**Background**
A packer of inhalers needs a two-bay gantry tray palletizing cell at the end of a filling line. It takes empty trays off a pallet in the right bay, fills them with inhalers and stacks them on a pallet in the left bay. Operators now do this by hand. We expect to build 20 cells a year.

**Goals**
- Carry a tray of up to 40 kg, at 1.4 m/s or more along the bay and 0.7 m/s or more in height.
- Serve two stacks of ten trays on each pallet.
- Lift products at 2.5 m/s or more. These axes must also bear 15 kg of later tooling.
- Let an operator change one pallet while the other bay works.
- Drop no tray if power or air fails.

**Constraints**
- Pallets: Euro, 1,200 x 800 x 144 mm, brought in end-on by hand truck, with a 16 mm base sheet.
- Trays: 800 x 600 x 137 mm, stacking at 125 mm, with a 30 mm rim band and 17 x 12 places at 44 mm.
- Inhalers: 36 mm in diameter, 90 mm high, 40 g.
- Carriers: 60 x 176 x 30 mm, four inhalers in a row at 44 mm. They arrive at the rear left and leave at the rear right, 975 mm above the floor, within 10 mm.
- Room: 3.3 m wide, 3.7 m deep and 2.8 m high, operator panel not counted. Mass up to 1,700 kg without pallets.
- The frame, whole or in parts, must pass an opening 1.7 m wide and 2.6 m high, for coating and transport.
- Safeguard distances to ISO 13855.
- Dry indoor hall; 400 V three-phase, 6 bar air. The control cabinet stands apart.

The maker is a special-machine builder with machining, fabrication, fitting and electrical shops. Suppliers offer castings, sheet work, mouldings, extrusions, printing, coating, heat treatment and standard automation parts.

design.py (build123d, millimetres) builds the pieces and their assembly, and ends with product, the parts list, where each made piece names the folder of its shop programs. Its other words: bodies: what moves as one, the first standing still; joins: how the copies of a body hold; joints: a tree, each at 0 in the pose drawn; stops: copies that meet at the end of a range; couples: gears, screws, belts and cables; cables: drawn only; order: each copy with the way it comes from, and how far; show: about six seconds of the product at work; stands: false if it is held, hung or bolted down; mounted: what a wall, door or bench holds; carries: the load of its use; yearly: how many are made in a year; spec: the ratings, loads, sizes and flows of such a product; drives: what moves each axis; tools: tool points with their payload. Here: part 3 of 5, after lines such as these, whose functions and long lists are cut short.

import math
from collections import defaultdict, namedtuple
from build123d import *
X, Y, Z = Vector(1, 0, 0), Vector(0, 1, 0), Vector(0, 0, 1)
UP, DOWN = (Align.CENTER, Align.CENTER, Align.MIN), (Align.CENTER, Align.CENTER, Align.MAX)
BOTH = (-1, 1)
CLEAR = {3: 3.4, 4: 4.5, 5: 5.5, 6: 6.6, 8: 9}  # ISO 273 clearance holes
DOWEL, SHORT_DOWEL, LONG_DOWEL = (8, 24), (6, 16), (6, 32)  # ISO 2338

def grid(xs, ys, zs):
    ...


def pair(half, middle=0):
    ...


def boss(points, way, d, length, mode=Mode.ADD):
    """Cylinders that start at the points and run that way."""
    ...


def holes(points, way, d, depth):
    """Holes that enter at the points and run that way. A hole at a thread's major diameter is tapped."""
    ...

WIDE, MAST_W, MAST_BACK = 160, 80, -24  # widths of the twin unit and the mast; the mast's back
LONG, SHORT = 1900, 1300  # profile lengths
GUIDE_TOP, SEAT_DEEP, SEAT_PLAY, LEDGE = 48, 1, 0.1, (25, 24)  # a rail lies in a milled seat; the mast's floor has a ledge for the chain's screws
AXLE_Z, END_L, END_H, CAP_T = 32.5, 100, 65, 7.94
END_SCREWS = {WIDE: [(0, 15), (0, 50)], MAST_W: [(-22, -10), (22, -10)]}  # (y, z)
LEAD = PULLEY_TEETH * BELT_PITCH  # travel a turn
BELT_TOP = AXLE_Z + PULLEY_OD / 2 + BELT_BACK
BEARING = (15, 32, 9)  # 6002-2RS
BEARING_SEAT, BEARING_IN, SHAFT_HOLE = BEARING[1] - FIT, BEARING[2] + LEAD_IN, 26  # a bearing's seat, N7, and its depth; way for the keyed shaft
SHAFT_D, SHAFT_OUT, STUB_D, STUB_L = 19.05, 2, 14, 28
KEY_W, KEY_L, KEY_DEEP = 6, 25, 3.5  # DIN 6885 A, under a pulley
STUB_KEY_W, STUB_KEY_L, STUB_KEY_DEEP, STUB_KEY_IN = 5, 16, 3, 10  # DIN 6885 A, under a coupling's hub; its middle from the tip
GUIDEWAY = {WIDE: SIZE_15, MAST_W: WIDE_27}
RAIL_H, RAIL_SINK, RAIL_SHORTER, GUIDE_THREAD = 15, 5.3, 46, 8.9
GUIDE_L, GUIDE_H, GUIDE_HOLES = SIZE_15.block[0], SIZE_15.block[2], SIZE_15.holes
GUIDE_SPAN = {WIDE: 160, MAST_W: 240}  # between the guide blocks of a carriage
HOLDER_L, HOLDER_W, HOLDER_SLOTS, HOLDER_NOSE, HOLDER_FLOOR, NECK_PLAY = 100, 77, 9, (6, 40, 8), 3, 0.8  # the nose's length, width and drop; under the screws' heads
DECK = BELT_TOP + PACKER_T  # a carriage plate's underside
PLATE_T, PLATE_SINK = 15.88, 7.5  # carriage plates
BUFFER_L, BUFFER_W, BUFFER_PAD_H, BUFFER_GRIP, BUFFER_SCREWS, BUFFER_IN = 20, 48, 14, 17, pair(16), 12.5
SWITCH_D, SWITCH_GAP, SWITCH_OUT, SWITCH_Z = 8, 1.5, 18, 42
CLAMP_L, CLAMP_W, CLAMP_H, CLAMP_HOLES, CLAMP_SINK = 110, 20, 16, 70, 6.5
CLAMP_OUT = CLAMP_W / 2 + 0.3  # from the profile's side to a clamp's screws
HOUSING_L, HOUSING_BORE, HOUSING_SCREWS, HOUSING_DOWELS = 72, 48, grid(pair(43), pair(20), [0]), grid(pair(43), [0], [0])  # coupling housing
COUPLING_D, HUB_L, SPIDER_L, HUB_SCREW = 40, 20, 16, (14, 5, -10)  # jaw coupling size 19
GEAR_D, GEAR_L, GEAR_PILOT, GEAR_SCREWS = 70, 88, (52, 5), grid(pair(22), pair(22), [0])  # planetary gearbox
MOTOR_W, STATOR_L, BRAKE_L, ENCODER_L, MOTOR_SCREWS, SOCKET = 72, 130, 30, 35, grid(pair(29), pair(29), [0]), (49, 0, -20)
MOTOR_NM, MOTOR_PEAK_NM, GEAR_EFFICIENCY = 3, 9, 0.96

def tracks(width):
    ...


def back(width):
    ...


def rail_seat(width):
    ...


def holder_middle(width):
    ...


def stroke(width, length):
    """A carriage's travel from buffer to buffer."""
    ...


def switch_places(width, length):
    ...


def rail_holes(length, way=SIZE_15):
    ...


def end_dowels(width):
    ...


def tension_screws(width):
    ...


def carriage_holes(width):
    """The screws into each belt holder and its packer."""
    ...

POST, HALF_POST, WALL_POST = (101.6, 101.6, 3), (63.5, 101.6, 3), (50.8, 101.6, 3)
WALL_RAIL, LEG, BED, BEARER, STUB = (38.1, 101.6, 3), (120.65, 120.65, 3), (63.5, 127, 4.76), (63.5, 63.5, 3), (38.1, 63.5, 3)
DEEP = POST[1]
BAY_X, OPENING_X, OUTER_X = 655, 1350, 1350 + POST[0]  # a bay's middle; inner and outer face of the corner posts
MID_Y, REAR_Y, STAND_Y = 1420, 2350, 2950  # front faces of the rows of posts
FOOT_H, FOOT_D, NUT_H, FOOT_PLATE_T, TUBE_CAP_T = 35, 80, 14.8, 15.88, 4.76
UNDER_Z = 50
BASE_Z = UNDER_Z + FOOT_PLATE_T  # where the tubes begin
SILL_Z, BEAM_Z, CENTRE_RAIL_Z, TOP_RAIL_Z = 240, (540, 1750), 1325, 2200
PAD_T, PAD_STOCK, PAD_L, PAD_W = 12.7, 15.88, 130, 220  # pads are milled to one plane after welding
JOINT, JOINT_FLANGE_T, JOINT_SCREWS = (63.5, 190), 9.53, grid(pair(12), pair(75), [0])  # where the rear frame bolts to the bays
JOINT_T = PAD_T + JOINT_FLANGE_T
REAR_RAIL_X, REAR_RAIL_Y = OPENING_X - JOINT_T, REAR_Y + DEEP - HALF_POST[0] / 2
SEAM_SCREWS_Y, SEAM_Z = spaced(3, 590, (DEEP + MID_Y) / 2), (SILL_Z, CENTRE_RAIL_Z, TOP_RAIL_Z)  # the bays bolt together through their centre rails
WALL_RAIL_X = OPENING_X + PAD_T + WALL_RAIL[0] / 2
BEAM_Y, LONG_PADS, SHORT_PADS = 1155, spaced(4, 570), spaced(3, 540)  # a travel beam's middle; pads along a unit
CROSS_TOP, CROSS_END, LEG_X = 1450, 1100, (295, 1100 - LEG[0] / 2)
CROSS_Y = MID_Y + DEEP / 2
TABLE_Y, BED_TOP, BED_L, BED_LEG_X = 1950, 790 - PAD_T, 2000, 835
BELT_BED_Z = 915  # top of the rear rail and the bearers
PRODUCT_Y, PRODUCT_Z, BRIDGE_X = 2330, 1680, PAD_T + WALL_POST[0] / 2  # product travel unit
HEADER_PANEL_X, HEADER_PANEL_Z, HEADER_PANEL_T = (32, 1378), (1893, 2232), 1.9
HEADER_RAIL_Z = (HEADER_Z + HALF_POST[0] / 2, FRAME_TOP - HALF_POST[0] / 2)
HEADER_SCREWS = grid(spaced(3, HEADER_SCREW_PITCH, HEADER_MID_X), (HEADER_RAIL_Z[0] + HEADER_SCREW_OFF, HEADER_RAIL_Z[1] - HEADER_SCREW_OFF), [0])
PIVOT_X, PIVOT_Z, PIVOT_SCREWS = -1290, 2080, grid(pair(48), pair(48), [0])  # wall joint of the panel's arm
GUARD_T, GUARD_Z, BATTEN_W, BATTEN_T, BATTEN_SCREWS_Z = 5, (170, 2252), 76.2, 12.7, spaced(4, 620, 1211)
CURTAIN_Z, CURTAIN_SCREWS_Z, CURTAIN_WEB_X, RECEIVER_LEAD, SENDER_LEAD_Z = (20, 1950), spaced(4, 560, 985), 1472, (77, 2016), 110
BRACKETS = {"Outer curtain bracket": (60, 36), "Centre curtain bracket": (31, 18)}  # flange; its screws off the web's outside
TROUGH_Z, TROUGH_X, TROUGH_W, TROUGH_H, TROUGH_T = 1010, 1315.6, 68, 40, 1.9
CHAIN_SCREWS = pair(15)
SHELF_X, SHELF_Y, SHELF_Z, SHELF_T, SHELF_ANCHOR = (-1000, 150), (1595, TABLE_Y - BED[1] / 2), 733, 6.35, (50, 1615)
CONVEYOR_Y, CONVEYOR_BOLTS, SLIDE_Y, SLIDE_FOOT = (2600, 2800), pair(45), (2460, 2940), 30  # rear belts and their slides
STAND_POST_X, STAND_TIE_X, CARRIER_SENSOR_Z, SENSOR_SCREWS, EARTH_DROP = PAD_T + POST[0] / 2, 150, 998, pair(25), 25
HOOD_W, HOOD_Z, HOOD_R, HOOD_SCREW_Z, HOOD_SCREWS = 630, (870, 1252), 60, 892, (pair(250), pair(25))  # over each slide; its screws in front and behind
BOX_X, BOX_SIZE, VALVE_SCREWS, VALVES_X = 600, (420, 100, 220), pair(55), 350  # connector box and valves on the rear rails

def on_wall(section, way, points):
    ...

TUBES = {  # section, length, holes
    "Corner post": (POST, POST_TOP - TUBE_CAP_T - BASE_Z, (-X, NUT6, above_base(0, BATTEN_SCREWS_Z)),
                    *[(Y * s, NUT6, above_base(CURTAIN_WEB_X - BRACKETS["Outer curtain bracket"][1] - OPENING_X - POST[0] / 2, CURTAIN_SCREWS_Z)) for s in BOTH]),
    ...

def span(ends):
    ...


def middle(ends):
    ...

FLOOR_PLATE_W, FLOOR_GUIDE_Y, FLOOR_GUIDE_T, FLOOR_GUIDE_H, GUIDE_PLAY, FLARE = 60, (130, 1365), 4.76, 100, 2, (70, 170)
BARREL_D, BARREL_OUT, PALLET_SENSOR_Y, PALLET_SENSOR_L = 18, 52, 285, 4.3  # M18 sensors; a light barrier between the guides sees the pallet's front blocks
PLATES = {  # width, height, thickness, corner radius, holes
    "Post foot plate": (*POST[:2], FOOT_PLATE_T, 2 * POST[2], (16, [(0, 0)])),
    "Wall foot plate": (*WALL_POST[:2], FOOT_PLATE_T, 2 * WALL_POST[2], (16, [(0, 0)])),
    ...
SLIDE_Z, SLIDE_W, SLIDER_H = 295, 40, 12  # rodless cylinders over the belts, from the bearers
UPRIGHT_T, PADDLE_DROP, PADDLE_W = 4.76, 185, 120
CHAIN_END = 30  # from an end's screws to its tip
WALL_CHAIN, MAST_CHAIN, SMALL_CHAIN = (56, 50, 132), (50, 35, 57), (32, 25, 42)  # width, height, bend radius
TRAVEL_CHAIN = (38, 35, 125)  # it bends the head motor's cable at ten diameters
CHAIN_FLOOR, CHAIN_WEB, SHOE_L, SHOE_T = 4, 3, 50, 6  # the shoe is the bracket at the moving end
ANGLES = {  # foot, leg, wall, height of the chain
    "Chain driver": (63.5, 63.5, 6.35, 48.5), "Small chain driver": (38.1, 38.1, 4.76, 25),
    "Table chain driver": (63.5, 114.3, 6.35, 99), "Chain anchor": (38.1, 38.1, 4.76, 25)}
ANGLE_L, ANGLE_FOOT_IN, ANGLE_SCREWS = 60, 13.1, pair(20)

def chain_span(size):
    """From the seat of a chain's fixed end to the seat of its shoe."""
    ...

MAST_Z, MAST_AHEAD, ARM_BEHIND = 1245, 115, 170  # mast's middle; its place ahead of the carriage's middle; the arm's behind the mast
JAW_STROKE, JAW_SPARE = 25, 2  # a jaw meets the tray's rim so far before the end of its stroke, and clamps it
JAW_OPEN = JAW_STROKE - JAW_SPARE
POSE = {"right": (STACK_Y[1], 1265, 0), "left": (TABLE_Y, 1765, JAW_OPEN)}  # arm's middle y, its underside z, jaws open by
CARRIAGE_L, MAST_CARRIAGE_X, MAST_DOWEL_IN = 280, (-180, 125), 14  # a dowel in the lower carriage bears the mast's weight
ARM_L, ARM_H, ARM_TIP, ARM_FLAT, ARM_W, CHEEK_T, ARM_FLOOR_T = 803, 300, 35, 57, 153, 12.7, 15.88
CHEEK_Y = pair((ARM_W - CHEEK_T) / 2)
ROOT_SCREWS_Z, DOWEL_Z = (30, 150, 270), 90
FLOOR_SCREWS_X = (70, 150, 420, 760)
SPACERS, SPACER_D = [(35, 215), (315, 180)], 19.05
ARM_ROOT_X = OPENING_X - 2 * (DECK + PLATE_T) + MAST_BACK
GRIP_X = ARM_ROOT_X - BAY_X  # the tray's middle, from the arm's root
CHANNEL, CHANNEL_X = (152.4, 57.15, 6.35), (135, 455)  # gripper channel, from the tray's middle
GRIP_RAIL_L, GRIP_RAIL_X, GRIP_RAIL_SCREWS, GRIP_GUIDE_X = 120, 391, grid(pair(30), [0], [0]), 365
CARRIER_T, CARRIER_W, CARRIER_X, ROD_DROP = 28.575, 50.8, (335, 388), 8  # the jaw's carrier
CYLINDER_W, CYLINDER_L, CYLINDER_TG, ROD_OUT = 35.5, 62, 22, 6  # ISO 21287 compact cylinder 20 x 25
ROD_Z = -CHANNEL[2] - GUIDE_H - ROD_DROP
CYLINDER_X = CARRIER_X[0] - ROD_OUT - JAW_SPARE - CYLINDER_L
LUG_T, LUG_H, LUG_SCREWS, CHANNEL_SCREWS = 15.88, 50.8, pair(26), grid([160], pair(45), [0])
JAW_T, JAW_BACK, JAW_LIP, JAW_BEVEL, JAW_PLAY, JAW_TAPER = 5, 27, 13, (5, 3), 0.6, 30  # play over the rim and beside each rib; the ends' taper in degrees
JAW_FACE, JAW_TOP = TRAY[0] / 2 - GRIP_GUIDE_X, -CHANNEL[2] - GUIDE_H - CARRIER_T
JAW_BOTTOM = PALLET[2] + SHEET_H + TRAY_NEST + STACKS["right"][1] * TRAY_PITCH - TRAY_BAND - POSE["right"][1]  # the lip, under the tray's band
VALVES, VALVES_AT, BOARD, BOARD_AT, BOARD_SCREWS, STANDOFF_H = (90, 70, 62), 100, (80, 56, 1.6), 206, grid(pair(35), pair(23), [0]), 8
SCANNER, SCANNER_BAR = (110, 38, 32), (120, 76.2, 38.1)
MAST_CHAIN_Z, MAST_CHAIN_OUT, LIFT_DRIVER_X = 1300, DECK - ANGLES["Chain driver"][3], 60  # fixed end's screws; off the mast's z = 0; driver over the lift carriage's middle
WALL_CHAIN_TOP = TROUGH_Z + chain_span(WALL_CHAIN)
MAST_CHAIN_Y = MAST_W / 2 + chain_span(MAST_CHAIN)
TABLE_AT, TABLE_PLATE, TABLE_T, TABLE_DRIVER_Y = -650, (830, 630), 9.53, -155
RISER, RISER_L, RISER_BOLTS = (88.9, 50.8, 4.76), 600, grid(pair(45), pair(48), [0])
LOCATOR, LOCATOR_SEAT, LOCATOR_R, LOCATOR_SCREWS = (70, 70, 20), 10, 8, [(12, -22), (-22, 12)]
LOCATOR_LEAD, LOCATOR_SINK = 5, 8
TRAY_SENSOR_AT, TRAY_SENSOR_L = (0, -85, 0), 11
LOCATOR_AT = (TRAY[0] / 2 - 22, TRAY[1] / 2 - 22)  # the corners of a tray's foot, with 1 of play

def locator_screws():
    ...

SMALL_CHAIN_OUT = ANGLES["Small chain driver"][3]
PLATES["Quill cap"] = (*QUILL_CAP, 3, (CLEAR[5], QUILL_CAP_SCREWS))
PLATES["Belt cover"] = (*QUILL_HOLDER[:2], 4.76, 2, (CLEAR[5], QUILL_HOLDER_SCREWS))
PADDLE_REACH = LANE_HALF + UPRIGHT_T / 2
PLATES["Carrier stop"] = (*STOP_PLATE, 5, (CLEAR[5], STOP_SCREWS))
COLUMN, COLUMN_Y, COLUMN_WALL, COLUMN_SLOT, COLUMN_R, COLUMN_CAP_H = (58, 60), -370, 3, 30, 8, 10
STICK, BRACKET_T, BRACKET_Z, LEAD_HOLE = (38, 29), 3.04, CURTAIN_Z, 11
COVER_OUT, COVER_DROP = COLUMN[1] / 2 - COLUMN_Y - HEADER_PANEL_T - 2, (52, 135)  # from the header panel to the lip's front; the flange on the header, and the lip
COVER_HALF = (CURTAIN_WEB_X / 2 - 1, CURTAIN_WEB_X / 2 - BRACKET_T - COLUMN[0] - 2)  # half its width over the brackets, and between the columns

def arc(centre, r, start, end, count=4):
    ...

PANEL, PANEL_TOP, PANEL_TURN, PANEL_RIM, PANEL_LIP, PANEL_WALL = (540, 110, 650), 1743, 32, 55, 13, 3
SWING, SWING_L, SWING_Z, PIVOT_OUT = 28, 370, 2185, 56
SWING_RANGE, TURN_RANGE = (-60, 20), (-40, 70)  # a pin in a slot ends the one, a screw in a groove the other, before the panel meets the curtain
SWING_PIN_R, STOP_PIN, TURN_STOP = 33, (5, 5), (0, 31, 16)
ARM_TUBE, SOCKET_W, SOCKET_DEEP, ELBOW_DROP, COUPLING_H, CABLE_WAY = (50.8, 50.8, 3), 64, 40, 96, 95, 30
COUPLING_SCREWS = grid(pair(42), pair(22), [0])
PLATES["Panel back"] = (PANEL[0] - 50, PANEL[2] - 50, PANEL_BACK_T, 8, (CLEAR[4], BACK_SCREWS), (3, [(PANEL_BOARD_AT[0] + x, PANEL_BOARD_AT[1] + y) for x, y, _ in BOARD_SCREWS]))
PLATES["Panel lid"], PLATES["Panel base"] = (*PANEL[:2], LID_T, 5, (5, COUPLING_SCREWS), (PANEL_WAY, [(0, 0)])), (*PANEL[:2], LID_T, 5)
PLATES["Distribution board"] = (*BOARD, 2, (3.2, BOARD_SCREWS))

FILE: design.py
def socket(start, way):
    """The square socket for the arm's tube, with its tapped hole for a locking screw on the +y side."""
    with BuildSketch(Plane(start, x_dir=Y, z_dir=-way)) as room:
        RectangleRounded(ARM_TUBE[0] + 0.4, ARM_TUBE[1] + 0.4, 5)
    extrude(room.sketch, amount=SOCKET_DEEP, mode=Mode.SUBTRACT)
    holes([Vector(start) - way * SOCKET_DEEP / 2], Y, 6, SOCKET_W)


def make_wall_joint():
    """On the header: z up through the pivot, the wall at +y."""
    with BuildPart() as base:
        with BuildSketch(Plane.XZ.offset(-PIVOT_OUT)):
            RectangleRounded(128, 128, 14)
        extrude(amount=10)
        with BuildSketch(Plane.XY.offset(-28)):
            with Locations((0, (PIVOT_OUT - 42) / 2)):
                RectangleRounded(78, PIVOT_OUT + 42, 16)
        extrude(amount=85)
        with Locations((0, 0, -28)):
            Cone(24, 38, 16, align=DOWN)
        holes([(0, 0, 57)], -Z, 50.1, 30)
        holes([(0, 0, 57)], -Z, 40, 85)
        holes([(0, 0, 0)], Y, CABLE_WAY, PIVOT_OUT)
        with BuildSketch(Plane.XY.offset(57)):
            with BuildLine() as path:
                CenterArc((0, 0), SWING_PIN_R, SWING - 90 + SWING_RANGE[0], span(SWING_RANGE))
            SlotArc(path.edge(), STOP_PIN[0] + 0.1)
        extrude(amount=-STOP_PIN[1] - 0.5, mode=Mode.SUBTRACT)
        holes([(u, PIVOT_OUT, v) for u, v, _ in PIVOT_SCREWS], -Y, CLEAR[6], 10)
    return base.part


def make_elbow(drop, spigot):
    """Turns the arm down: the level tube enters from +x at z = 0; below it is a spigot, or a second socket."""
    w = SOCKET_W / 2
    with BuildPart() as elbow:
        with BuildSketch(Plane.XZ) as outline:
            Polygon((-w, -drop), (w, -drop), (w, -w), (w + SOCKET_DEEP, -w), (w + SOCKET_DEEP, w), (2, w), (-w, -2), align=None)
            fillet(outline.vertices().filter_by(lambda v: v.X < 5 and v.Y > -5), 20)
        extrude(amount=w, both=True)
        chamfer([e for e in elbow.edges() if abs(e.center().Y) > w - 0.1], 3)
        if spigot:
            boss([(0, 0, -drop)], -Z, 80, 8)
            boss([(0, 0, -drop)], -Z, 50, 36)
            boss([(SWING_PIN_R, 0, -drop - 8)], -Z, *STOP_PIN)
        else:
            socket((0, 0, -drop), -Z)
        socket((w + SOCKET_DEEP, 0, 0), X)
        holes([(0, 0, 12)], -Z, 40, 2 * drop + 20)
        holes([(0, 0, 0)], X, 40, w)
    return elbow.part


def make_panel_coupling():
    """The socket on the hanging tube; its foot lies 4 above z = 0 and carries the panel's flange."""
    with BuildPart() as coupling:
        with BuildSketch(Plane.XY.offset(22)):
            RectangleRounded(SOCKET_W, SOCKET_W, 9)
        extrude(amount=COUPLING_H - 22)
        boss([(0, 0, 4)], Z, 42, 20)
        boss([(0, 0, 4)], Z, 50, 6)
        first = PANEL_TURN - SWING + TURN_RANGE[0]
        with BuildSketch(Plane.XY.offset(TURN_STOP[2])):
            Polygon((0, 0), *arc((0, 0), 30, first, first + span(TURN_RANGE), 6), align=None)
            with PolarLocations(20, 2, first, span(TURN_RANGE), endpoint=True):
                Rectangle(10, 5.1)
            Circle(18, mode=Mode.SUBTRACT)
        extrude(amount=2.8, both=True, mode=Mode.SUBTRACT)
        socket((0, 0, COUPLING_H), Z)
        holes([(0, 0, 0)], Z, CABLE_WAY, COUPLING_H)
    return coupling.part


def make_panel_flange():
    with BuildPart() as flange:
        with BuildSketch():
            RectangleRounded(104, 70, 14)
        extrude(amount=6)
        Cylinder(31, 21.9, align=UP)
        holes([(0, 0, 3.9)], Z, 42.1, 20)
        holes([(0, 0, 3.9)], Z, 50.1, 6.2)
        holes([(0, 0, 0)], Z, CABLE_WAY, 4)
        holes([TURN_STOP], -Y, 5, 12)
        holes(COUPLING_SCREWS, Z, CLEAR[5], 6)
    return flange.part


SWING_TUBE_L, DROP_TUBE_L = SWING_L - SOCKET_W, SWING_Z - ELBOW_DROP + SOCKET_DEEP - PANEL_TOP - COUPLING_H + SOCKET_DEEP
TUBES["Swing tube"] = (ARM_TUBE, SWING_TUBE_L, (-Y, 6.6, [(0, SOCKET_DEEP / 2), (0, SWING_TUBE_L - SOCKET_DEEP / 2)]), (Y, 6.6, [(0, SOCKET_DEEP / 2), (0, SWING_TUBE_L - SOCKET_DEEP / 2)]))
TUBES["Drop tube"] = (ARM_TUBE, DROP_TUBE_L, (-Y, 6.6, [(0, SOCKET_DEEP / 2), (0, DROP_TUBE_L - SOCKET_DEEP / 2)]))
TUBES["Riser"] = (RISER, RISER_L, *[(X * s, CLEAR[6], [(0, RISER_L / 2 + x) for x in pair(RISER_BOLTS[-1][0])]) for s in BOTH])
BRACKET_WEB = COLUMN[1] / 2 - COLUMN_Y - 12
HOOD_Y = (REAR_RAIL_Y - (HALF_POST[0] + GUARD_T) / 2, STAND_Y + DEEP + GUARD_T / 2)
BRACKET_SCREWS = [z - middle(BRACKET_Z) for z in CURTAIN_SCREWS_Z]
TROUGH_L = CROSS_Y + 45 - 10
FOLDED = {  # middle line, thickness, inside radius, width, holes
    **{name: ([(flange, BRACKET_T / 2), (BRACKET_T / 2, BRACKET_T / 2), (BRACKET_T / 2, BRACKET_WEB)], BRACKET_T, 4, span(BRACKET_Z),
              (CLEAR[6], Z, grid([hole], BRACKET_SCREWS, [BRACKET_T / 2])), (CLEAR[5], X, grid([BRACKET_T / 2], BRACKET_SCREWS, [-COLUMN_Y])),
              (LEAD_HOLE, X, grid([BRACKET_T / 2], pair(middle(BRACKET_Z) - SENDER_LEAD_Z), [-COLUMN_Y]))) for name, (flange, hole) in BRACKETS.items()},
    "Trough": ([(-(TROUGH_W - TROUGH_T) / 2, TROUGH_H), (-(TROUGH_W - TROUGH_T) / 2, TROUGH_T / 2), ((TROUGH_W - TROUGH_T) / 2, TROUGH_T / 2), ((TROUGH_W - TROUGH_T) / 2, TROUGH_H)], TROUGH_T, 2.5, TROUGH_L,
               (CLEAR[5], Z, grid([0], [y + u for y in pair((CROSS_Y - DEEP / 2) / 2) for u in CHAIN_SCREWS], [TROUGH_T / 2]))),
    "Curtain cover": ([(HEADER_PANEL_T / 2, -COVER_DROP[0]), (HEADER_PANEL_T / 2, HEADER_PANEL_T / 2), (COVER_OUT - HEADER_PANEL_T / 2, HEADER_PANEL_T / 2), (COVER_OUT - HEADER_PANEL_T / 2, -COVER_DROP[1])],
                      HEADER_PANEL_T, 2.5, 2 * COVER_HALF[0],
                      (CLEAR[5], X, grid([HEADER_PANEL_T / 2], [s * (x - CURTAIN_WEB_X / 2) for s in BOTH for x, _, _ in HEADER_SCREWS[::2]], [HEADER_SCREWS[0][1] - CURTAIN_Z[1]]))),
    "Floor guide": ([(span(FLOOR_GUIDE_Y), 0), (0, 0), (-FLARE[1], FLARE[0])], FLOOR_GUIDE_T, 8, FLOOR_GUIDE_H, (BARREL_D, Z, [(PALLET_SENSOR_Y - FLOOR_GUIDE_Y[0], 0, 0)])),
    "Hood": ([(0, 0), (0, span(HOOD_Z)), (span(HOOD_Y), span(HOOD_Z)), (span(HOOD_Y), 0)], GUARD_T, HOOD_R, HOOD_W,
             *[(CLEAR[6], X, grid([x], ys, [HOOD_SCREW_Z - HOOD_Z[0]])) for x, ys in zip((0, span(HOOD_Y)), HOOD_SCREWS)]),
    "Slide upright": ([(46, UPRIGHT_T / 2), (-UPRIGHT_T / 2, UPRIGHT_T / 2), (-UPRIGHT_T / 2, SLIDE_Z + 22)], UPRIGHT_T, 6, 56,
                      (CLEAR[5], Z, grid([SLIDE_FOOT], pair(15), [UPRIGHT_T / 2])), (CLEAR[5], X, grid([-UPRIGHT_T / 2], pair(14), [SLIDE_Z]))),
    "Paddle": ([(-35, -UPRIGHT_T / 2), (PADDLE_REACH, -UPRIGHT_T / 2), (PADDLE_REACH, -PADDLE_DROP)], UPRIGHT_T, 6, PADDLE_W, (CLEAR[5], Z, grid(pair(20), [0], [-UPRIGHT_T / 2]))),
}


# ---------------------------------------------------------------- placing the pieces
class Frame:
    """An origin and three axes. The left bay's are mirrored; what is placed there is symmetric about its own XZ plane."""

    def __init__(self, origin=(0, 0, 0), x=X, y=Y, z=Z):
        self.origin, self.x, self.y, self.z = Vector(origin), x, y, z

    def way(self, v):
        v = Vector(v)
        return self.x * v.X + self.y * v.Y + self.z * v.Z

    def point(self, *p):
        return self.origin + self.way(p)

    def at(self, p=(0, 0, 0), z=Z, x=None):
        x = x if x is not None else Y if abs(z.X) > 0.9 else X
        return Frame(self.point(*p), self.way(x), self.way(z.cross(x)), self.way(z))

    def turned(self, degrees):
        return self.at(x=X.rotate(Axis.Z, degrees))

    @property
    def hand(self):
        return round(self.x.cross(self.y).dot(self.z))

    def proper(self):
        """The same place, right-handed: for a piece that has no mirror plane."""
        return Frame(self.origin, self.x, self.z.cross(self.x), self.z)

    @property
    def location(self):
        return Plane(self.origin, x_dir=self.x, z_dir=self.z).location


WORLD = Frame()
SIDES = {"right": WORLD, "left": Frame(x=-X)}
places, bodies = defaultdict(list), defaultdict(list, frame=[])
joins, joints, couples, stops, drives, cables, tools, order, mounted, tube_holes = ([] for _ in range(10))


def put(piece, frame, body="frame"):
    """Places one copy, and gives its name."""
    places[piece].append(frame.location)
    bodies[body].append(copy := newest(piece))
    return copy


def newest(piece):
    return f"{piece}-{len(places[piece])}"


def step(steps, copies, way=None, travel=150, **how):
    """One step of the assembly: the copies come from that way."""
    steps.append({"put": [copies] if isinstance(copies, str) else copies, **({"from": list(way), "travel": travel} if way is not None and "path" not in how else {}), **how})
    return copies


def group(steps, name, members, way=None, **how):
    steps.append({"group": name, "steps": members})
    step(steps, "@" + name, way, **how)


def fit(steps, piece, frame, body="frame", way=None, **how):
    """Places a copy that comes down its own z axis, unless another way is given."""
    return step(steps, put(piece, frame, body), frame.z if way is None else way, **how)


def screws(steps, size, frame, points, out, body="frame", **how):
    """Screws whose heads bear at the points and face the way out."""
    return step(steps, [put(size, frame.at(p, out), body) for p in points], frame.way(out), **{"travel": int(size.rpartition("x")[2]) + 5 if "x" in size[-4:] else 25, **how})


def rivet_nuts(steps, d, frame, points, out, host=None, **how):
    """Set in the holes at the points: in the host, or in the frame's tubes that have those holes."""
    for nut, p in zip(screws(steps, f"Rivet nut M{d}", frame, points, out, **how), points):
        joins.append([nut, host or min(tube_holes, key=lambda hole: (hole[0] - frame.point(*p)).length)[1], "crimp"])


def dowels(steps, piece, frame, points, way, host, body):
    """Pressed into the host; each stands from its point that way."""
    joins.extend([dowel, host, "press"] for dowel in step(steps, [put(piece, frame.at(p, way), body) for p in points], frame.way(way), travel=40))


def joint(name, kind, on, frame, axis, **more):
    joints.append({"name": name, "type": kind, "on": on, "moves": name, "at": list(frame.origin), "axis": list(frame.way(axis)), **more})


def pulley_set(steps, name, on, axle, width, kind, housing, pulley="Pulley"):
    """Pulleys, keyed shaft, bearings and circlips in a housing; axle: z along the shaft, x toward the open end."""
    pulleys = step(steps, [put(pulley, axle.at((0, 0, y)), name) for y in tracks(width)], axle.x)
    keyed = []
    shaft = step(keyed, put(kind, axle, name))
    step(keyed, [put("Key", axle.at((SHAFT_D / 2 - KEY_DEEP, 0, y), X, Z), name) for y in tracks(width)], axle.x)
    group(steps, shaft + " with its keys", keyed, axle.z, travel=width + 80)
    screws(steps, "Set screw", axle, [(SHAFT_D / 2 - KEY_DEEP + KEY_W + 8, 0, y) for y in tracks(width)], X, name, travel=60)
    for s in BOTH:
        seat = axle.at((0, 0, s * (width / 2 - BEARING_IN)), Z * s)
        inner, outer = step(steps, [put("Bearing inner ring", seat, name), put("Bearing outer ring", seat, on)], seat.z)
        joins.extend([[inner, shaft, "press"], [outer, housing, "press"]])
        joins.append([fit(steps, "Circlip", seat.at((0, 0, BEARING[2])), name, travel=50), shaft, "snap"])
    if name not in [j["name"] for j in joints]:  # a gantry's two drive shafts turn as one
        joint(name, "hinge", on, axle, Z)
    return shaft, pulleys


def belt_couple(wheel, slide, hand, pulley, holder, belt):
    couples.append({"follows": wheel, "drive": slide, "ratio": hand * 360 / LEAD, "between": [pulley, holder], "belt": belt})


def slide_joint(name, on, frame, travel, strikers, buffers):
    joint(name, "slide", on, frame, X, range=list(travel))
    stops.extend({"joint": name, "at": at, "between": list(between)} for at, *between in zip(travel, strikers, buffers))


def buffers_at(steps, kind, floor, xs, body):
    """Two buffers that face each other; gives their pads."""
    seats = [floor.at((x, 0, 0), Z, X * -s) for s, x in zip(BOTH, xs)]
    pads = [step(steps, [put(kind, seat, body), put(kind + " pad", seat, body)], floor.z, travel=50)[1] for seat in seats]
    screws(steps, "Screw M5x25", floor, grid(xs, BUFFER_SCREWS, [BUFFER_GRIP]), Z, body, travel=50)
    return pads


def idler_set(steps, name, on, axle, width, shaft):
    """An idler for each belt on one axle, slid into the block's slot; axle: z along it, x toward the open end."""
    bench, wheels = [], {}
    step(bench, put(shaft, axle, on))
    for k, y in enumerate(tracks(width), 1):
        seat, wheel = axle.at((0, 0, y)), f"{name} idler {k}"
        _, wheels[wheel] = step(bench, [put("Idler sleeve", seat, on), put("Idler pulley", seat, wheel)], axle.z * BOTH[k - 1], travel=width)
        joint(wheel, "hinge", on, seat, Z)
    group(steps, name + " idlers", bench, axle.x)
    return wheels


def linear_unit(name, slide, on, unit, width, length, at, plate, shaft):
    """A belt unit, built on the bench. Its carriage, part of the body slide, stands at x = at; the drive end is +x, with its first stub toward +y."""
    steps, kind, way, holders = [], UNITS[width, length], GUIDEWAY[width], []
    profile = step(steps, put(kind["profile"], unit, on))
    blocks = list(zip(BOTH, pair(GUIDE_SPAN[width] / 2, at)))
    for y in tracks(width):
        seat = unit.at((0, y, rail_seat(width)))
        fit(steps, kind["rail"], seat, on)
        screws(steps, "Screw M4x16", seat, [(u, v, RAIL_H - RAIL_SINK) for u, v, _ in rail_holes(length - RAIL_SHORTER, way)], Z, on, travel=50)
        for s, x in blocks:
            fit(steps, kind["guide"], seat.at((x, 0, 0)), slide, unit.x * s, travel=length / 2 - s * x + way.block[0])
        buffers = buffers_at(steps, "Buffer", seat.at((0, 0, SEAT_DEEP)), pair(length / 2 - BUFFER_IN), on)
        holders += [unit.at((x, y, GUIDE_TOP), Z, X * s) for s, x in blocks]
    noses = step(steps, [put(kind["holder"], holder, slide) for holder in holders], unit.z)
    step(steps, [put(kind["holder screw"], holder.at((u, v, HOLDER_FLOOR)), slide) for holder in holders for u, v, _ in way.holes], unit.z, travel=40)
    for s, piece, role in ((-1, kind["idler end"], " idler end"), (1, kind["end"], " drive end")):
        dowels(steps, "Short dowel", unit, [(s * (length - SHORT_DOWEL[1]) / 2, y, z) for y, z in end_dowels(width)], X * s, profile, on)
        end, bench = unit.at((s * (length + END_L) / 2, 0, 0), Z, X * s), []
        housing, axle = step(bench, put(piece, end, on)), unit.at((s * (length + END_L) / 2, 0, AXLE_Z), Y, X * s)
        if s < 0:
            idlers = idler_set(bench, name, on, axle, width, kind["idler"])
        else:
            drive_shaft, pulleys = pulley_set(bench, slide + " pulley", on, axle, width, shaft, housing)
        group(steps, name + role, bench, end.x)
    belts = step(steps, [put(kind["belt"], unit.at((0, y, AXLE_Z)), on) for y in tracks(width)], in_place="threaded")
    couples.extend({"follows": wheel, "drive": slide + " pulley", "between": [idlers[wheel], pulley], "belt": belt} for wheel, pulley, belt in zip(idlers, pulleys, belts))
    step(steps, [put("Belt packer", holder.at((holder_middle(width), 0, BELT_TOP - GUIDE_TOP)), slide) for holder in holders], unit.z)
    deck = unit.at((at, 0, DECK))
    fit(steps, plate, deck, slide)
    screws(steps, "Screw M5x16", deck, [(x, y, z - PLATE_SINK) for x, y, z in carriage_holes(width)], Z, slide)
    for s, piece in ((1, kind["cap"]), (-1, kind["idler cap"])):
        cap = unit.at((s * (length / 2 + END_L), 0, 0), X * s, Z)
        fit(steps, piece, cap, on)
        screws(steps, "Screw M6x120", cap, [(z, y, CAP_T) for y, z in END_SCREWS[width]], Z, on)
    screws(steps, "Screw M6x60", cap, [(z, y, CAP_T) for y, z in tension_screws(width)], Z, on)  # drawn up until the plucked belts sound their tension
    if name == slide:
        belt_couple(slide + " pulley", slide, unit.hand, pulleys[0], noses[0], belts[0])
        slide_joint(slide, on, deck, pair(stroke(width, length) / 2, -at), noses[-2:], buffers)
    return steps, drive_shaft, deck


def limit_switches(steps, unit, width, length, side, on):
    """Gives the place where each one's lead begins."""
    points = grid(switch_places(width, length), [side * width / 2], [SWITCH_Z])
    screws(steps, UNITS[width, length]["switch"], unit, points, Y * side, on)
    return [unit.at(p, Y * side).point(0, 0, SWITCH_OUT) for p in points]


def clamp_down(steps, unit, width, stations, on):
    for seat in [unit.at((x, s * (width / 2 + CLAMP_OUT), back(width)), Z, Y * s) for s in BOTH for x in stations]:
        fit(steps, "Clamp", seat, on, seat.x, travel=60 if width == WIDE else 25)
        screws(steps, "Screw M6x20", seat, grid([0], pair(CLAMP_HOLES / 2), [CLAMP_H - CLAMP_SINK]), Z, on, travel=130 if width == WIDE else 35)


def hub(steps, seat, shaft, body, piece="Coupling hub", way=None):
    seat = seat.proper()
    joins.append([fit(steps, piece, seat, body, way, travel=30), shaft, "clamp"])
    screws(steps, "Screw M6x16", seat, [HUB_SCREW], Y, body)


def coupling(steps, face, shaft, body):
    """Key, hub and spider on a pulley shaft's stub; gives the place of the other hub."""
    fit(steps, "Stub key", face.at((STUB_D / 2 - STUB_KEY_DEEP, 0, STUB_L - STUB_KEY_IN), X, Z), body, travel=20)
    hub(steps, face.at((0, 0, STUB_L), Z, -X), shaft, body)
    fit(steps, "Coupling spider", face.at((0, 0, STUB_L + SPIDER_L / 2)), body, travel=30)
    return face.at((0, 0, STUB_L + SPIDER_L), -Z, Y)


def servo(steps, name, pulley, on, face, shaft, kind, turn=0, through=0):
    """Coupling, housing and gearmotor on a drive end's side, or through a plate on it; face: z out along the shaft, x along the unit. Gives the place of the motor's plug."""
    ratio, rpm, most = GEARMOTORS[kind]
    bench, gear, spin = [], face.at((0, 0, HOUSING_L)), name + " rotor"
    dowel, bolt = ("Long dowel", "Screw M5x100") if through else ("Short dowel", "Screw M5x80")
    dowels(steps, dowel, face, [(x, y, -through - SHORT_DOWEL[1] / 2) for x, y, _ in HOUSING_DOWELS], Z, newest(("Mast" if "lift" in name else "Beam") + " end block"), on)
    far = coupling(steps, face, shaft, pulley)
    flange = gear.at((0, 0, GEAR_L))
    cover = flange.at((0, 0, STATOR_L + BRAKE_L)).turned(turn)
    stator, rotor, output = put(kind + " stator", flange, on), put(kind + " rotor", flange, spin), put(kind + " gear output", gear.at(x=-Y), pulley)
    step(bench, [put(kind + " gearbox", gear, on), stator, rotor, output, put(kind + " encoder", cover, on), put(kind + " brake", flange.at((0, 0, STATOR_L)), on)])
    hub(bench, far, output, pulley)
    fit(bench, "Coupling housing", face, on, face.z * -1)
    screws(bench, "Screw M5x70", face, [(x, y, 10) for x, y, _ in GEAR_SCREWS], -Z, on)
    group(steps, name + " gearmotor", bench, face.z, travel=50)
    screws(steps, bolt, face, [(x, y, HOUSING_L) for x, y, _ in HOUSING_SCREWS], Z, on)
    joint(spin, "hinge", on, flange, Z)
    couples.append({"follows": spin, "drive": pulley, "ratio": ratio, "between": [rotor, output], "unit": True})
    newtons = ratio * GEAR_EFFICIENCY * 2000 * math.pi / LEAD
    drives.append({"joint": name, "by": [stator, rotor], "rated": round(MOTOR_NM * newtons), "peak": min(most, round(MOTOR_PEAK_NM * newtons)), "speed": round(rpm / 60 / ratio * LEAD), "brake": True})
    return cover.at(SOCKET, -Z)


def driver(steps, piece, seat, body, screw="Screw M5x16"):
    foot, _, wall, *_ = ANGLES[piece]
    angle = fit(steps, piece, seat, body, travel=30)
    screws(steps, screw, seat, grid([foot - ANGLE_FOOT_IN], ANGLE_SCREWS, [wall]), Z, body)
    return angle

def energy_chain(piece, size, end, fixed, moving, on, carriage, beside=(), screw="Button screw M5x12"):
    """end: the seat of the fixed end's screws, x away from the bend; fixed, moving: from the bend's middle to each end's screws; beside: the screws' way in between the runs."""
    CHAINS[piece] = (size, fixed + CHAIN_END, moving + CHAIN_END)
    top = size[2] + size[1] / 2
    bend = end.at((-fixed, 0, top))
    shoe = bend.at((moving, 0, top))
    step(order, [put(piece, bend, on), put(piece + " shoe", shoe, carriage)], in_place="threaded")
    step(order, [put(screw, end.at((x, 0, CHAIN_FLOOR)), on) for x in CHAIN_SCREWS], path=[list(v) for v in (end.z * (size[1] + 20), *beside)])
    wall, screw = (ANGLES["Small chain driver"][2], "Screw M5x10") if size in (SMALL_CHAIN, TRAVEL_CHAIN) else (ANGLES["Chain driver"][2], "Screw M5x12")
    screws(order, screw, shoe, grid(CHAIN_SCREWS, [0], [SHOE_T + wall]), Z, carriage)
    return bend, CHAINS[piece], on, carriage


def distribution_board(steps, seat, body):
    screws(steps, "Standoff", seat, BOARD_SCREWS, Z, body)
    fit(steps, "Distribution board", seat.at((0, 0, STANDOFF_H)), body, travel=30)
    screws(steps, "Screw M3x6", seat, [(x, y, STANDOFF_H + BOARD[2]) for x, y, _ in BOARD_SCREWS], Z, body)


def valve_terminal(steps, seat, body, screw="Screw M5x16"):
    fit(steps, "Valve terminal", seat, body, travel=40)
    screws(steps, screw, seat, grid(VALVE_SCREWS, [0], [8]), Z, body)
    return seat


TWIN = {"guide": "Guide block", "holder": "Belt holder", "holder screw": "Button screw M5x12", "end": "Beam end block", "cap": "Beam end cap",
        "idler end": "Beam idler block", "idler cap": "Beam idler cap", "idler": "Beam idler shaft", "switch": "Beam limit switch"}
UNITS = {(WIDE, LONG): {"profile": "Beam profile", "rail": "Long rail", "belt": "Long belt", **TWIN},
         (WIDE, SHORT): {"profile": "Short beam profile", "rail": "Short rail", "belt": "Short belt", **TWIN},
         (MAST_W, LONG): {"profile": "Mast profile", "rail": "Mast rail", "belt": "Long belt", "guide": "Mast guide block", "holder": "Mast belt holder", "holder screw": "Button screw M6x10",
                          "end": "Mast end block", "cap": "Mast end cap", "idler end": "Mast idler block", "idler cap": "Mast idler cap", "idler": "Mast idler shaft", "switch": "Mast limit switch"}}
SHAFTS = {"Beam drive shaft": (WIDE, (STUB_L, 0)), "Beam through shaft": (WIDE, (STUB_L, STUB_L)), "Mast drive shaft": (MAST_W, (STUB_L, 0)), "Head drive shaft": (MAST_W, (STUB_L + PLATE_T, 0))}
# Ratio, rpm, and the force in N to which the driver is limited; each motor has a spring brake.
GEARMOTORS = {"Travel motor": (5, 3000, 2900), "Lift motor": (10, 3000, 1450), "Head motor": (5, 5600, 1000)}
SYNC_L = span(BEAM_Z) - WIDE - 2 * (STUB_L + SPIDER_L)
CHAINS, leads = {}, {}  # leads: the places where cables end


# ---------------------------------------------------------------- the frame: three weldments, each welded in this order, coated, shipped apart and bolted together
def weld(steps, piece, frame, way, *to, travel=60):
    copy = fit(steps, piece, frame, way=way, travel=travel)
    joins.extend([copy, other, "weld"] for other in to)  # MAG fillet welds
    for inward, _, points in TUBES.get(piece, ())[2:]:
        tube_holes.extend((frame.proper().point(*p), copy) for p in on_wall(TUBES[piece][0], inward, points))
    return copy


feet = []
RAIL_JOINTS = {name: [side.at((OPENING_X, REAR_RAIL_Y, z), -X, Y) for z in (SILL_Z, BELT_BED_Z - DEEP / 2)] for name, side in SIDES.items()}
BRIDGE_JOINT = WORLD.at((HALF_POST[0] / 2, MID_Y + DEEP, PRODUCT_Z), Y, X)


def upright(steps, piece, side, x, y, plate, cap=None):
    """A tube on its foot plate, capped."""
    feet.extend(side.at((x + u, y + v, 0)) for u, v in PLATES[plate][4][1])
    base = weld(steps, plate, side.at((x, y, UNDER_Z)), -Z)
    post = weld(steps, piece, side.at((x, y, BASE_Z)), Z, base)
    if cap:
        weld(steps, cap, side.at((x, y, BASE_Z + TUBES[piece][1])), Z, post)
    return post


def weld_bay(steps, name, side):
    """1452 wide; gives its centre rails."""
    centre = [upright(steps, "Centre post", side, HALF_POST[0] / 2, y, "Centre foot plate", "Centre post cap") for y in (DEEP / 2, CROSS_Y)]
    rails = [weld(steps, "Centre rail" if name == "left" else "Right centre rail", WORLD.at((side.x.X * WALL_POST[0] / 2, DEEP, z), Y, X), side.x, *centre, travel=150) for z in SEAM_Z]
    front, rear = (upright(steps, "Corner post", side, OPENING_X + POST[0] / 2, y + DEEP / 2, "Post foot plate", "Post cap") for y in (0, REAR_Y))
    mid = upright(steps, "Wall post", side, OUTER_X - WALL_POST[0] / 2, CROSS_Y, "Wall foot plate", "Wall post cap")
    for z in (SILL_Z, *BEAM_Z, TOP_RAIL_Z):
        rail = weld(steps, "Wall rail", side.at((WALL_RAIL_X, DEEP, z), Y, X), -side.x, front, rear, mid)
        for y in LONG_PADS * (z in BEAM_Z):
            weld(steps, "Pad", side.at((OPENING_X + PAD_T, BEAM_Y + y, z), -X, Y), -side.x, rail)
    for piece, y, post in (("Front trough stub", DEEP / 2, front), ("Rear trough stub", CROSS_Y, mid)):
        weld(steps, piece, side.at((TROUGH_X - TROUGH_W / 2, y, TROUGH_Z - TROUGH_T - STUB[0] / 2), X, Z), -side.x, post)
    ends = sorted(side.point(x, 0, 0).X for x in (HALF_POST[0], OPENING_X))
    headers = [weld(steps, "Header rail", WORLD.at((x, DEEP / 2, z), X * s, Z * -s), -Y, front, centre[0], travel=120) for x, z, s in zip(ends[::-1], HEADER_RAIL_Z, BOTH)]
    if name == "left":
        weld(steps, "Pivot backing", WORLD.at((PIVOT_X, PLATES["Pivot backing"][2], middle(HEADER_RAIL_Z)), -Y), -Y, *headers)
    else:
        weld(steps, "Joint pad", BRIDGE_JOINT, Y, centre[1])
    legs = [upright(steps, "Crossbeam leg", side, x, CROSS_Y, "Leg foot plate") for x in LEG_X]
    cross = weld(steps, "Crossbeam", WORLD.at((side.x.X * HALF_POST[0], CROSS_Y, CROSS_TOP - LEG[0] / 2), side.x, Z * -side.x.X), Z, centre[1], *legs)
    weld(steps, "Crossbeam cap", side.at((CROSS_END, CROSS_Y, CROSS_TOP - LEG[0] / 2), X), side.x, cross)
    weld(steps, "Pallet stop", side.at((LEG_X[0] - LEG[0] / 2, CROSS_Y - (LEG[1] + WALL_RAIL[0]) / 2, BASE_Z + 10 + DEEP / 2), X), -Y, *legs)
    for seat in RAIL_JOINTS[name]:
        weld(steps, "Joint pad", seat, seat.z, rear)
    return rails


def weld_rear(steps):
    """Table bed, belt stand and bridge: 1520 deep."""
    bed_legs = [upright(steps, "Bed leg", side, BED_LEG_X, TABLE_Y, "Leg foot plate") for side in SIDES.values()]
    stand_legs = [upright(steps, "Stand leg", WORLD, side.x.X * BED_LEG_X, STAND_Y + DEEP / 2, "Post foot plate", "Post cap") for side in SIDES.values()]
    sill, belt_rail = rails = [weld(steps, piece, WORLD.at(tuple(seat.point(0, 0, JOINT_T)), X, -Y), Y, travel=100) for piece, seat in zip(("Rear rail", "Belt rail"), RAIL_JOINTS["left"])]
    for seats in RAIL_JOINTS.values():
        for seat, rail in zip(seats, rails):
            weld(steps, "Joint flange", seat.at((0, 0, PAD_T)), -seat.z, rail)
    bed = weld(steps, "Table bed", WORLD.at((-BED_L / 2, TABLE_Y, BED_TOP - BED[0] / 2), X, Z), Z, *bed_legs)
    weld(steps, "Chain shelf", WORLD.at((middle(SHELF_X), middle(SHELF_Y), SHELF_Z - SHELF_T)), -Y, bed, travel=30)
    for x in LONG_PADS:
        weld(steps, "Pad", WORLD.at((x, TABLE_Y, BED_TOP)), Z, bed)
    post = upright(steps, "Stand post", WORLD, STAND_POST_X, STAND_Y + DEEP / 2, "Post foot plate", "Post cap")
    rail = weld(steps, "Stand rail", WORLD.at((-BED_LEG_X - POST[0] / 2, STAND_Y - WALL_RAIL[0] / 2, SILL_Z), X), -Y, post, *stand_legs)
    weld(steps, "Stand tie", WORLD.at((STAND_TIE_X, REAR_Y + DEEP, SILL_Z), Y, X), Z, sill, rail, travel=120)
    for side, leg, stand_leg in zip(SIDES.values(), bed_legs, stand_legs):
        weld(steps, "Bed tie", side.at((BED_LEG_X, TABLE_Y + LEG[1] / 2, SILL_Z), Y, X), Z, leg, sill, travel=120)
        weld(steps, "Bearer", WORLD.at((side.x.X * BED_LEG_X, REAR_Y + DEEP, BELT_BED_Z - BEARER[0] / 2), Y, X), Z, belt_rail, stand_leg, travel=80)
    bridge = weld(steps, "Bridge", WORLD.at((BRIDGE_X, MID_Y + DEEP + JOINT_T, PRODUCT_Z), Y, X), X, post, travel=120)
    weld(steps, "Joint flange", BRIDGE_JOINT.at((0, 0, PAD_T)), -Y, bridge)
    for y in SHORT_PADS:
        weld(steps, "Pad", WORLD.at((PAD_T, PRODUCT_Y + y, PRODUCT_Z), -X, Y), -X, bridge)


def build_frame():
    right, rear = [], []
    for z, rail in zip(SEAM_Z, weld_bay(order, "left", SIDES["left"])):
        rivet_nuts(order, 8, WORLD, grid([0], SEAM_SCREWS_Y, [z]), X, rail)
    weld_bay(right, "right", SIDES["right"])
    group(order, "right bay frame", right, X)
    screws(order, "Screw M8x20", WORLD, grid([WALL_POST[2]], SEAM_SCREWS_Y, SEAM_Z), X, travel=80)  # through the holes in the right rails' outer walls
    weld_rear(rear)
    group(order, "rear frame", rear, Y)
    for seat in (*RAIL_JOINTS["right"], *RAIL_JOINTS["left"], BRIDGE_JOINT):
        for row in (JOINT_SCREWS[::2], JOINT_SCREWS[1::2]):
            screws(order, "Screw M8x20", seat, [(x, y, JOINT_T) for x, y, _ in row], Z)
    for k, foot in enumerate(feet):
        bench = []
        mounted.append(step(bench, [put("Foot stud", foot), put("Foot base", foot)])[1])
        fit(bench, "Foot nut", foot.at((0, 0, UNDER_Z - NUT_H)), travel=100)
        group(order, f"foot {k + 1}", bench, -Z, travel=80)


# ---------------------------------------------------------------- one gantry
def build_gripper(steps, name, lift, grip, opened):
    """grip: at the tray's middle under the arm, x toward this gripper's end."""
    bench, web = [], -CHANNEL[2]
    step(bench, put("Gripper channel", grip, lift))
    seat = grip.at((GRIP_RAIL_X, 0, web), -Z)
    fit(bench, "Gripper rail", seat, lift)
    screws(bench, "Screw M4x14", seat, [(x, y, RAIL_H - RAIL_SINK) for x, y, _ in GRIP_RAIL_SCREWS], Z, lift, travel=60)
    guide = grip.at((GRIP_GUIDE_X + opened, 0, web), -Z)
    fit(bench, "Guide block", guide, name, grip.x)
    ram, axis = [], grip.at((CYLINDER_X, 0, ROD_Z), X, Z)
    body, rod = step(ram, [put("Gripper cylinder", axis, lift), put("Gripper cylinder rod", axis.at((0, 0, JAW_SPARE + opened)), name)])
    fit(ram, "Cylinder lug", axis, lift, -grip.x)
    screws(ram, "Screw M5x25", axis, grid(pair(CYLINDER_TG / 2), pair(CYLINDER_TG / 2), [-LUG_T]), -Z, lift)
    fit(ram, "Jaw carrier", guide.at((0, 0, GUIDE_H)), name, grip.x)
    group(bench, name + " cylinder", ram, -Z)
    jaw = fit(bench, "Jaw", grip.at((GRIP_GUIDE_X + opened, 0, JAW_TOP)), name, -Z)
    screws(bench, "Screw M5x40", guide, [(x, y, GUIDE_H + CARRIER_T + JAW_T) for x, y, _ in GUIDE_HOLES], Z, name)
    group(steps, name + " gripper", bench, -Z)
    screws(steps, "Screw M6x20", grip, [(x, y, web) for x, y, _ in CHANNEL_SCREWS], -Z, lift, travel=60)
    screws(steps, "Screw M6x70", grip, grid([CYLINDER_X - LUG_T / 2], LUG_SCREWS, [web - LUG_H]), -Z, lift)
    joint(name, "slide", lift, guide, X, range=[-JAW_SPARE - opened, JAW_OPEN - opened])
    drives.append({"joint": name, "by": [body, rod], "rated": 140, "peak": 188, "speed": 80})
    leads[name] = axis
    return jaw


def build_arm(name, arm):
    """arm: at its root on the underside, x toward the tip."""
    steps, lift = [], name + " lift"
    step(steps, put("Arm floor", arm, lift))
    valve_terminal(steps, arm.at((VALVES_AT, 0, ARM_FLOOR_T)), lift)
    distribution_board(steps, arm.at((BOARD_AT, 0, ARM_FLOOR_T)).proper(), lift)
    fit(steps, "Height sensor", arm.at((GRIP_X, 0, ARM_FLOOR_T)), lift, travel=25)  # it looks down: it finds a stack's top, and sees whether a tray is held
    for s, y in zip(BOTH, CHEEK_Y):
        cheek = fit(steps, "Arm cheek", arm.at((0, y, 0)), lift, arm.y * s)
        long = FLOOR_SCREWS_X[:2] if (name, s) == ("right", -1) else ()
        if s < 0:
            joins.append([fit(steps, "Dowel", arm.at((14, y, DOWEL_Z), -X), lift), cheek, "press"])
            step(steps, [put("Arm spacer", arm.at((x, 0, z), Y), lift) for x, z in SPACERS], arm.y)
        screws(steps, "Screw M5x25", arm, [(x, s * ARM_W / 2, z) for x, z in [(x, ARM_FLOOR_T / 2) for x in FLOOR_SCREWS_X if x not in long] + SPACERS], Y * s, lift)
        if long:
            bar = arm.at((middle(long), -(ARM_W + SCANNER_BAR[1]) / 2, ARM_FLOOR_T - SCANNER_BAR[2]))
            fit(steps, "Scanner bar", bar, lift, -arm.y)
            screws(steps, "Screw M5x100", arm, grid(long, [-ARM_W / 2 - SCANNER_BAR[1]], [ARM_FLOOR_T / 2]), -Y, lift)
            fit(steps, "Barcode scanner", bar, lift, -Z)
            screws(steps, "Screw M5x50", bar, grid(pair(20), [0], [SCANNER_BAR[2]]), Z, lift)
    jaws_fitted = [build_gripper(steps, f"{name} {end} jaw", lift, arm.at((GRIP_X, 0, 0), Z, X * s), POSE[name][2]) for s, end in zip(BOTH, ("outer", "inner"))]
    tools.append({"on": jaws_fitted[0], "at": list(arm.point(GRIP_X, 0, JAW_BOTTOM)), "payload_kg": 40})
    return steps, jaws_fitted


def build_gantry(name, side):
    travel, lift, (arm_y, arm_z, _) = name + " travel", name + " lift", POSE[name]
    mast_y = arm_y - ARM_BEHIND
    pulley = travel + " pulley"
    for unit_name, z, shaft in ((travel, BEAM_Z[0], "Beam drive shaft"), (name + " upper", BEAM_Z[1], "Beam through shaft")):
        unit = Frame(side.point(OPENING_X, BEAM_Y, z), Y, Z, -side.x)
        steps, copy, deck = linear_unit(unit_name, travel, "frame", unit, WIDE, LONG, mast_y + MAST_AHEAD - BEAM_Y, "Carriage plate", shaft)
        face = unit.at(((LONG + END_L) / 2, WIDE / 2, AXLE_Z), Y, X)
        if unit_name == travel:
            leads[travel + " switches"] = limit_switches(steps, unit, WIDE, LONG, -1, "frame")
            dowels(steps, "Dowel", deck, [(-MAST_AHEAD, 0, PLATE_T - MAST_DOWEL_IN)], Z, newest("Carriage plate"), travel)
            group(order, unit_name + " beam", steps, unit.z)
            clamp_down(order, unit, WIDE, LONG_PADS, "frame")
            lower = coupling(order, face, copy, pulley)
            continue
        upper = coupling(steps, unit.at(((LONG + END_L) / 2, -WIDE / 2, AXLE_Z), -Y, X), copy, pulley)
        bench = []
        sync = step(bench, put("Synchronizing shaft", face.at((0, 0, -WIDE - STUB_L - SPIDER_L - SYNC_L)), pulley))
        hub(bench, lower, sync, pulley, "Wide coupling hub")
        hub(bench, upper, sync, pulley, "Wide coupling hub")
        group(order, name + " synchronizing shaft", bench, Z, travel=40)
        leads[travel] = servo(steps, travel, pulley, "frame", face, copy, "Travel motor")
        group(order, unit_name + " beam", steps, path=[list(Z * 20), list(unit.z * 150)])
        clamp_down(order, unit, WIDE, LONG_PADS, "frame")

    mast = side.at((OPENING_X - DECK - PLATE_T + MAST_BACK, mast_y, MAST_Z), -X, Z)
    steps, shaft, deck = linear_unit(lift, lift, travel, mast, MAST_W, LONG, arm_z + ARM_H / 2 - MAST_Z, name.capitalize() + " lift plate", "Mast drive shaft")
    leads[lift + " switches"] = limit_switches(steps, mast, MAST_W, LONG, 1, travel)
    leads[lift] = servo(steps, lift, lift + " pulley", travel, mast.at(((LONG + END_L) / 2, MAST_W / 2, AXLE_Z), Y, X), shaft, "Lift motor", 180)
    driver(steps, "Chain driver", mast.at((WALL_CHAIN_TOP - MAST_Z, 0, MAST_BACK), -Z), travel)
    driver(steps, "Chain driver", deck.at((LIFT_DRIVER_X, MAST_CHAIN_Y, 0), -Z, Y), lift)
    arm = Frame(side.point(ARM_ROOT_X, arm_y, arm_z), -side.x, Y, Z)
    arm_steps, leads[name + " jaws"] = build_arm(name, arm)
    group(steps, name + " arm", arm_steps, arm.x)
    screws(steps, "Screw M6x35", arm, grid([-PLATE_T], CHEEK_Y, ROOT_SCREWS_Z), -X, lift)
    group(order, name + " mast", steps, mast.z, travel=80)
    clamp_down(order, mast, MAST_W, [z - MAST_Z for z in BEAM_Z], travel)

    trough = side.at((TROUGH_X, (CROSS_Y + DEEP / 2) / 2, TROUGH_Z - TROUGH_T))
    rivet_nuts(order, 5, side, grid([TROUGH_X], [y + u for y in (DEEP / 2, CROSS_Y) for u in CHAIN_SCREWS], [TROUGH_Z - TROUGH_T]), Z)
    fit(order, "Trough", trough, travel=40)
    screws(order, "Button screw M5x16", side, grid([TROUGH_X], pair(CHAIN_SCREWS[1], DEEP / 2), [TROUGH_Z]), Z)
    bend_y = (mast_y + 200) / 2
    leads[name + " wall chain"] = energy_chain(name.capitalize() + " wall chain", WALL_CHAIN, side.at((TROUGH_X, CROSS_Y, TROUGH_Z), Z, Y), CROSS_Y - bend_y, mast_y - bend_y, "frame", travel, [Y * 120], "Button screw M5x16")
    hook_z = arm_z + ARM_H / 2 + LIFT_DRIVER_X
    bend_z = (hook_z + 380) / 2
    leads[name + " mast chain"] = energy_chain(name.capitalize() + " mast chain", MAST_CHAIN, mast.at((MAST_CHAIN_Z - MAST_Z, MAST_W / 2, MAST_CHAIN_OUT), Y, X), MAST_CHAIN_Z - bend_z, hook_z - bend_z, travel, lift)
    leads[name + " arm"], leads[name + " mast"] = arm, mast


# ---------------------------------------------------------------- table, product handler and rear belts
def build_table():
    unit = WORLD.at((0, TABLE_Y, BED_TOP + PAD_T))
    steps, shaft, deck = linear_unit("table", "table", "frame", unit, WIDE, LONG, TABLE_AT, "Table carriage plate", "Beam drive shaft")
    leads["table switches"] = limit_switches(steps, unit, WIDE, LONG, 1, "frame")
    leads["table"] = servo(steps, "table", "table pulley", "frame", unit.at(((LONG + END_L) / 2, WIDE / 2, AXLE_Z), Y, X), shaft, "Travel motor")
    driver(steps, "Table chain driver", deck.at((0, TABLE_DRIVER_Y, 0), -Z, Y), "table")
    group(order, "table unit", steps, path=[list(Z * 200), list(Y * -60)])
    clamp_down(order, unit, WIDE, LONG_PADS, "frame")
    floor_y = TABLE_Y + TABLE_DRIVER_Y - chain_span(MAST_CHAIN)
    anchor = WORLD.at((SHELF_ANCHOR[0], floor_y, SHELF_Z), Z, -Y)
    driver(order, "Chain anchor", anchor, "frame", "Screw M5x10")
    leads["table chain"] = energy_chain("Table chain", MAST_CHAIN, WORLD.at((SHELF_ANCHOR[0], floor_y, SHELF_Z + SMALL_CHAIN_OUT), Y, X), SHELF_ANCHOR[0] + 880, TABLE_AT + 880, "frame", "table", screw="Button screw M5x16")
    screws(order, "Nut M5", anchor, grid([ANGLES["Chain anchor"][2]], CHAIN_SCREWS, [SMALL_CHAIN_OUT]), X)
    step(order, [put("Riser", deck.at((-RISER_L / 2, y, PLATE_T + RISER[0] / 2), X, Z), "table") for y in pair(RISER_BOLTS[-1][1])], Z)
    top = deck.at((0, 0, PLATE_T + RISER[0] + TABLE_T))
    plate = fit(order, "Table plate", top.at((0, 0, -TABLE_T)), "table")
    screws(order, "Screw M6x110", top, RISER_BOLTS, Z, "table")
    step(order, [put("Locator", top.at((sx * LOCATOR_AT[0], sy * LOCATOR_AT[1], 0)).turned(turn), "table") for sx, sy, turn in ((1, 1, 0), (-1, 1, 90), (-1, -1, 180), (1, -1, 270))], Z)
    screws(order, "Screw M5x20", top, [(x, y, LOCATOR[2] - LOCATOR_SINK) for x, y, _ in locator_screws()], Z, "table")
    screws(order, "Tray sensor", top.at((0, 0, -TABLE_T)), [TRAY_SENSOR_AT], -Z, "table")
    tools.append({"on": plate, "at": list(top.origin), "payload_kg": 40})
    leads["table top"] = top
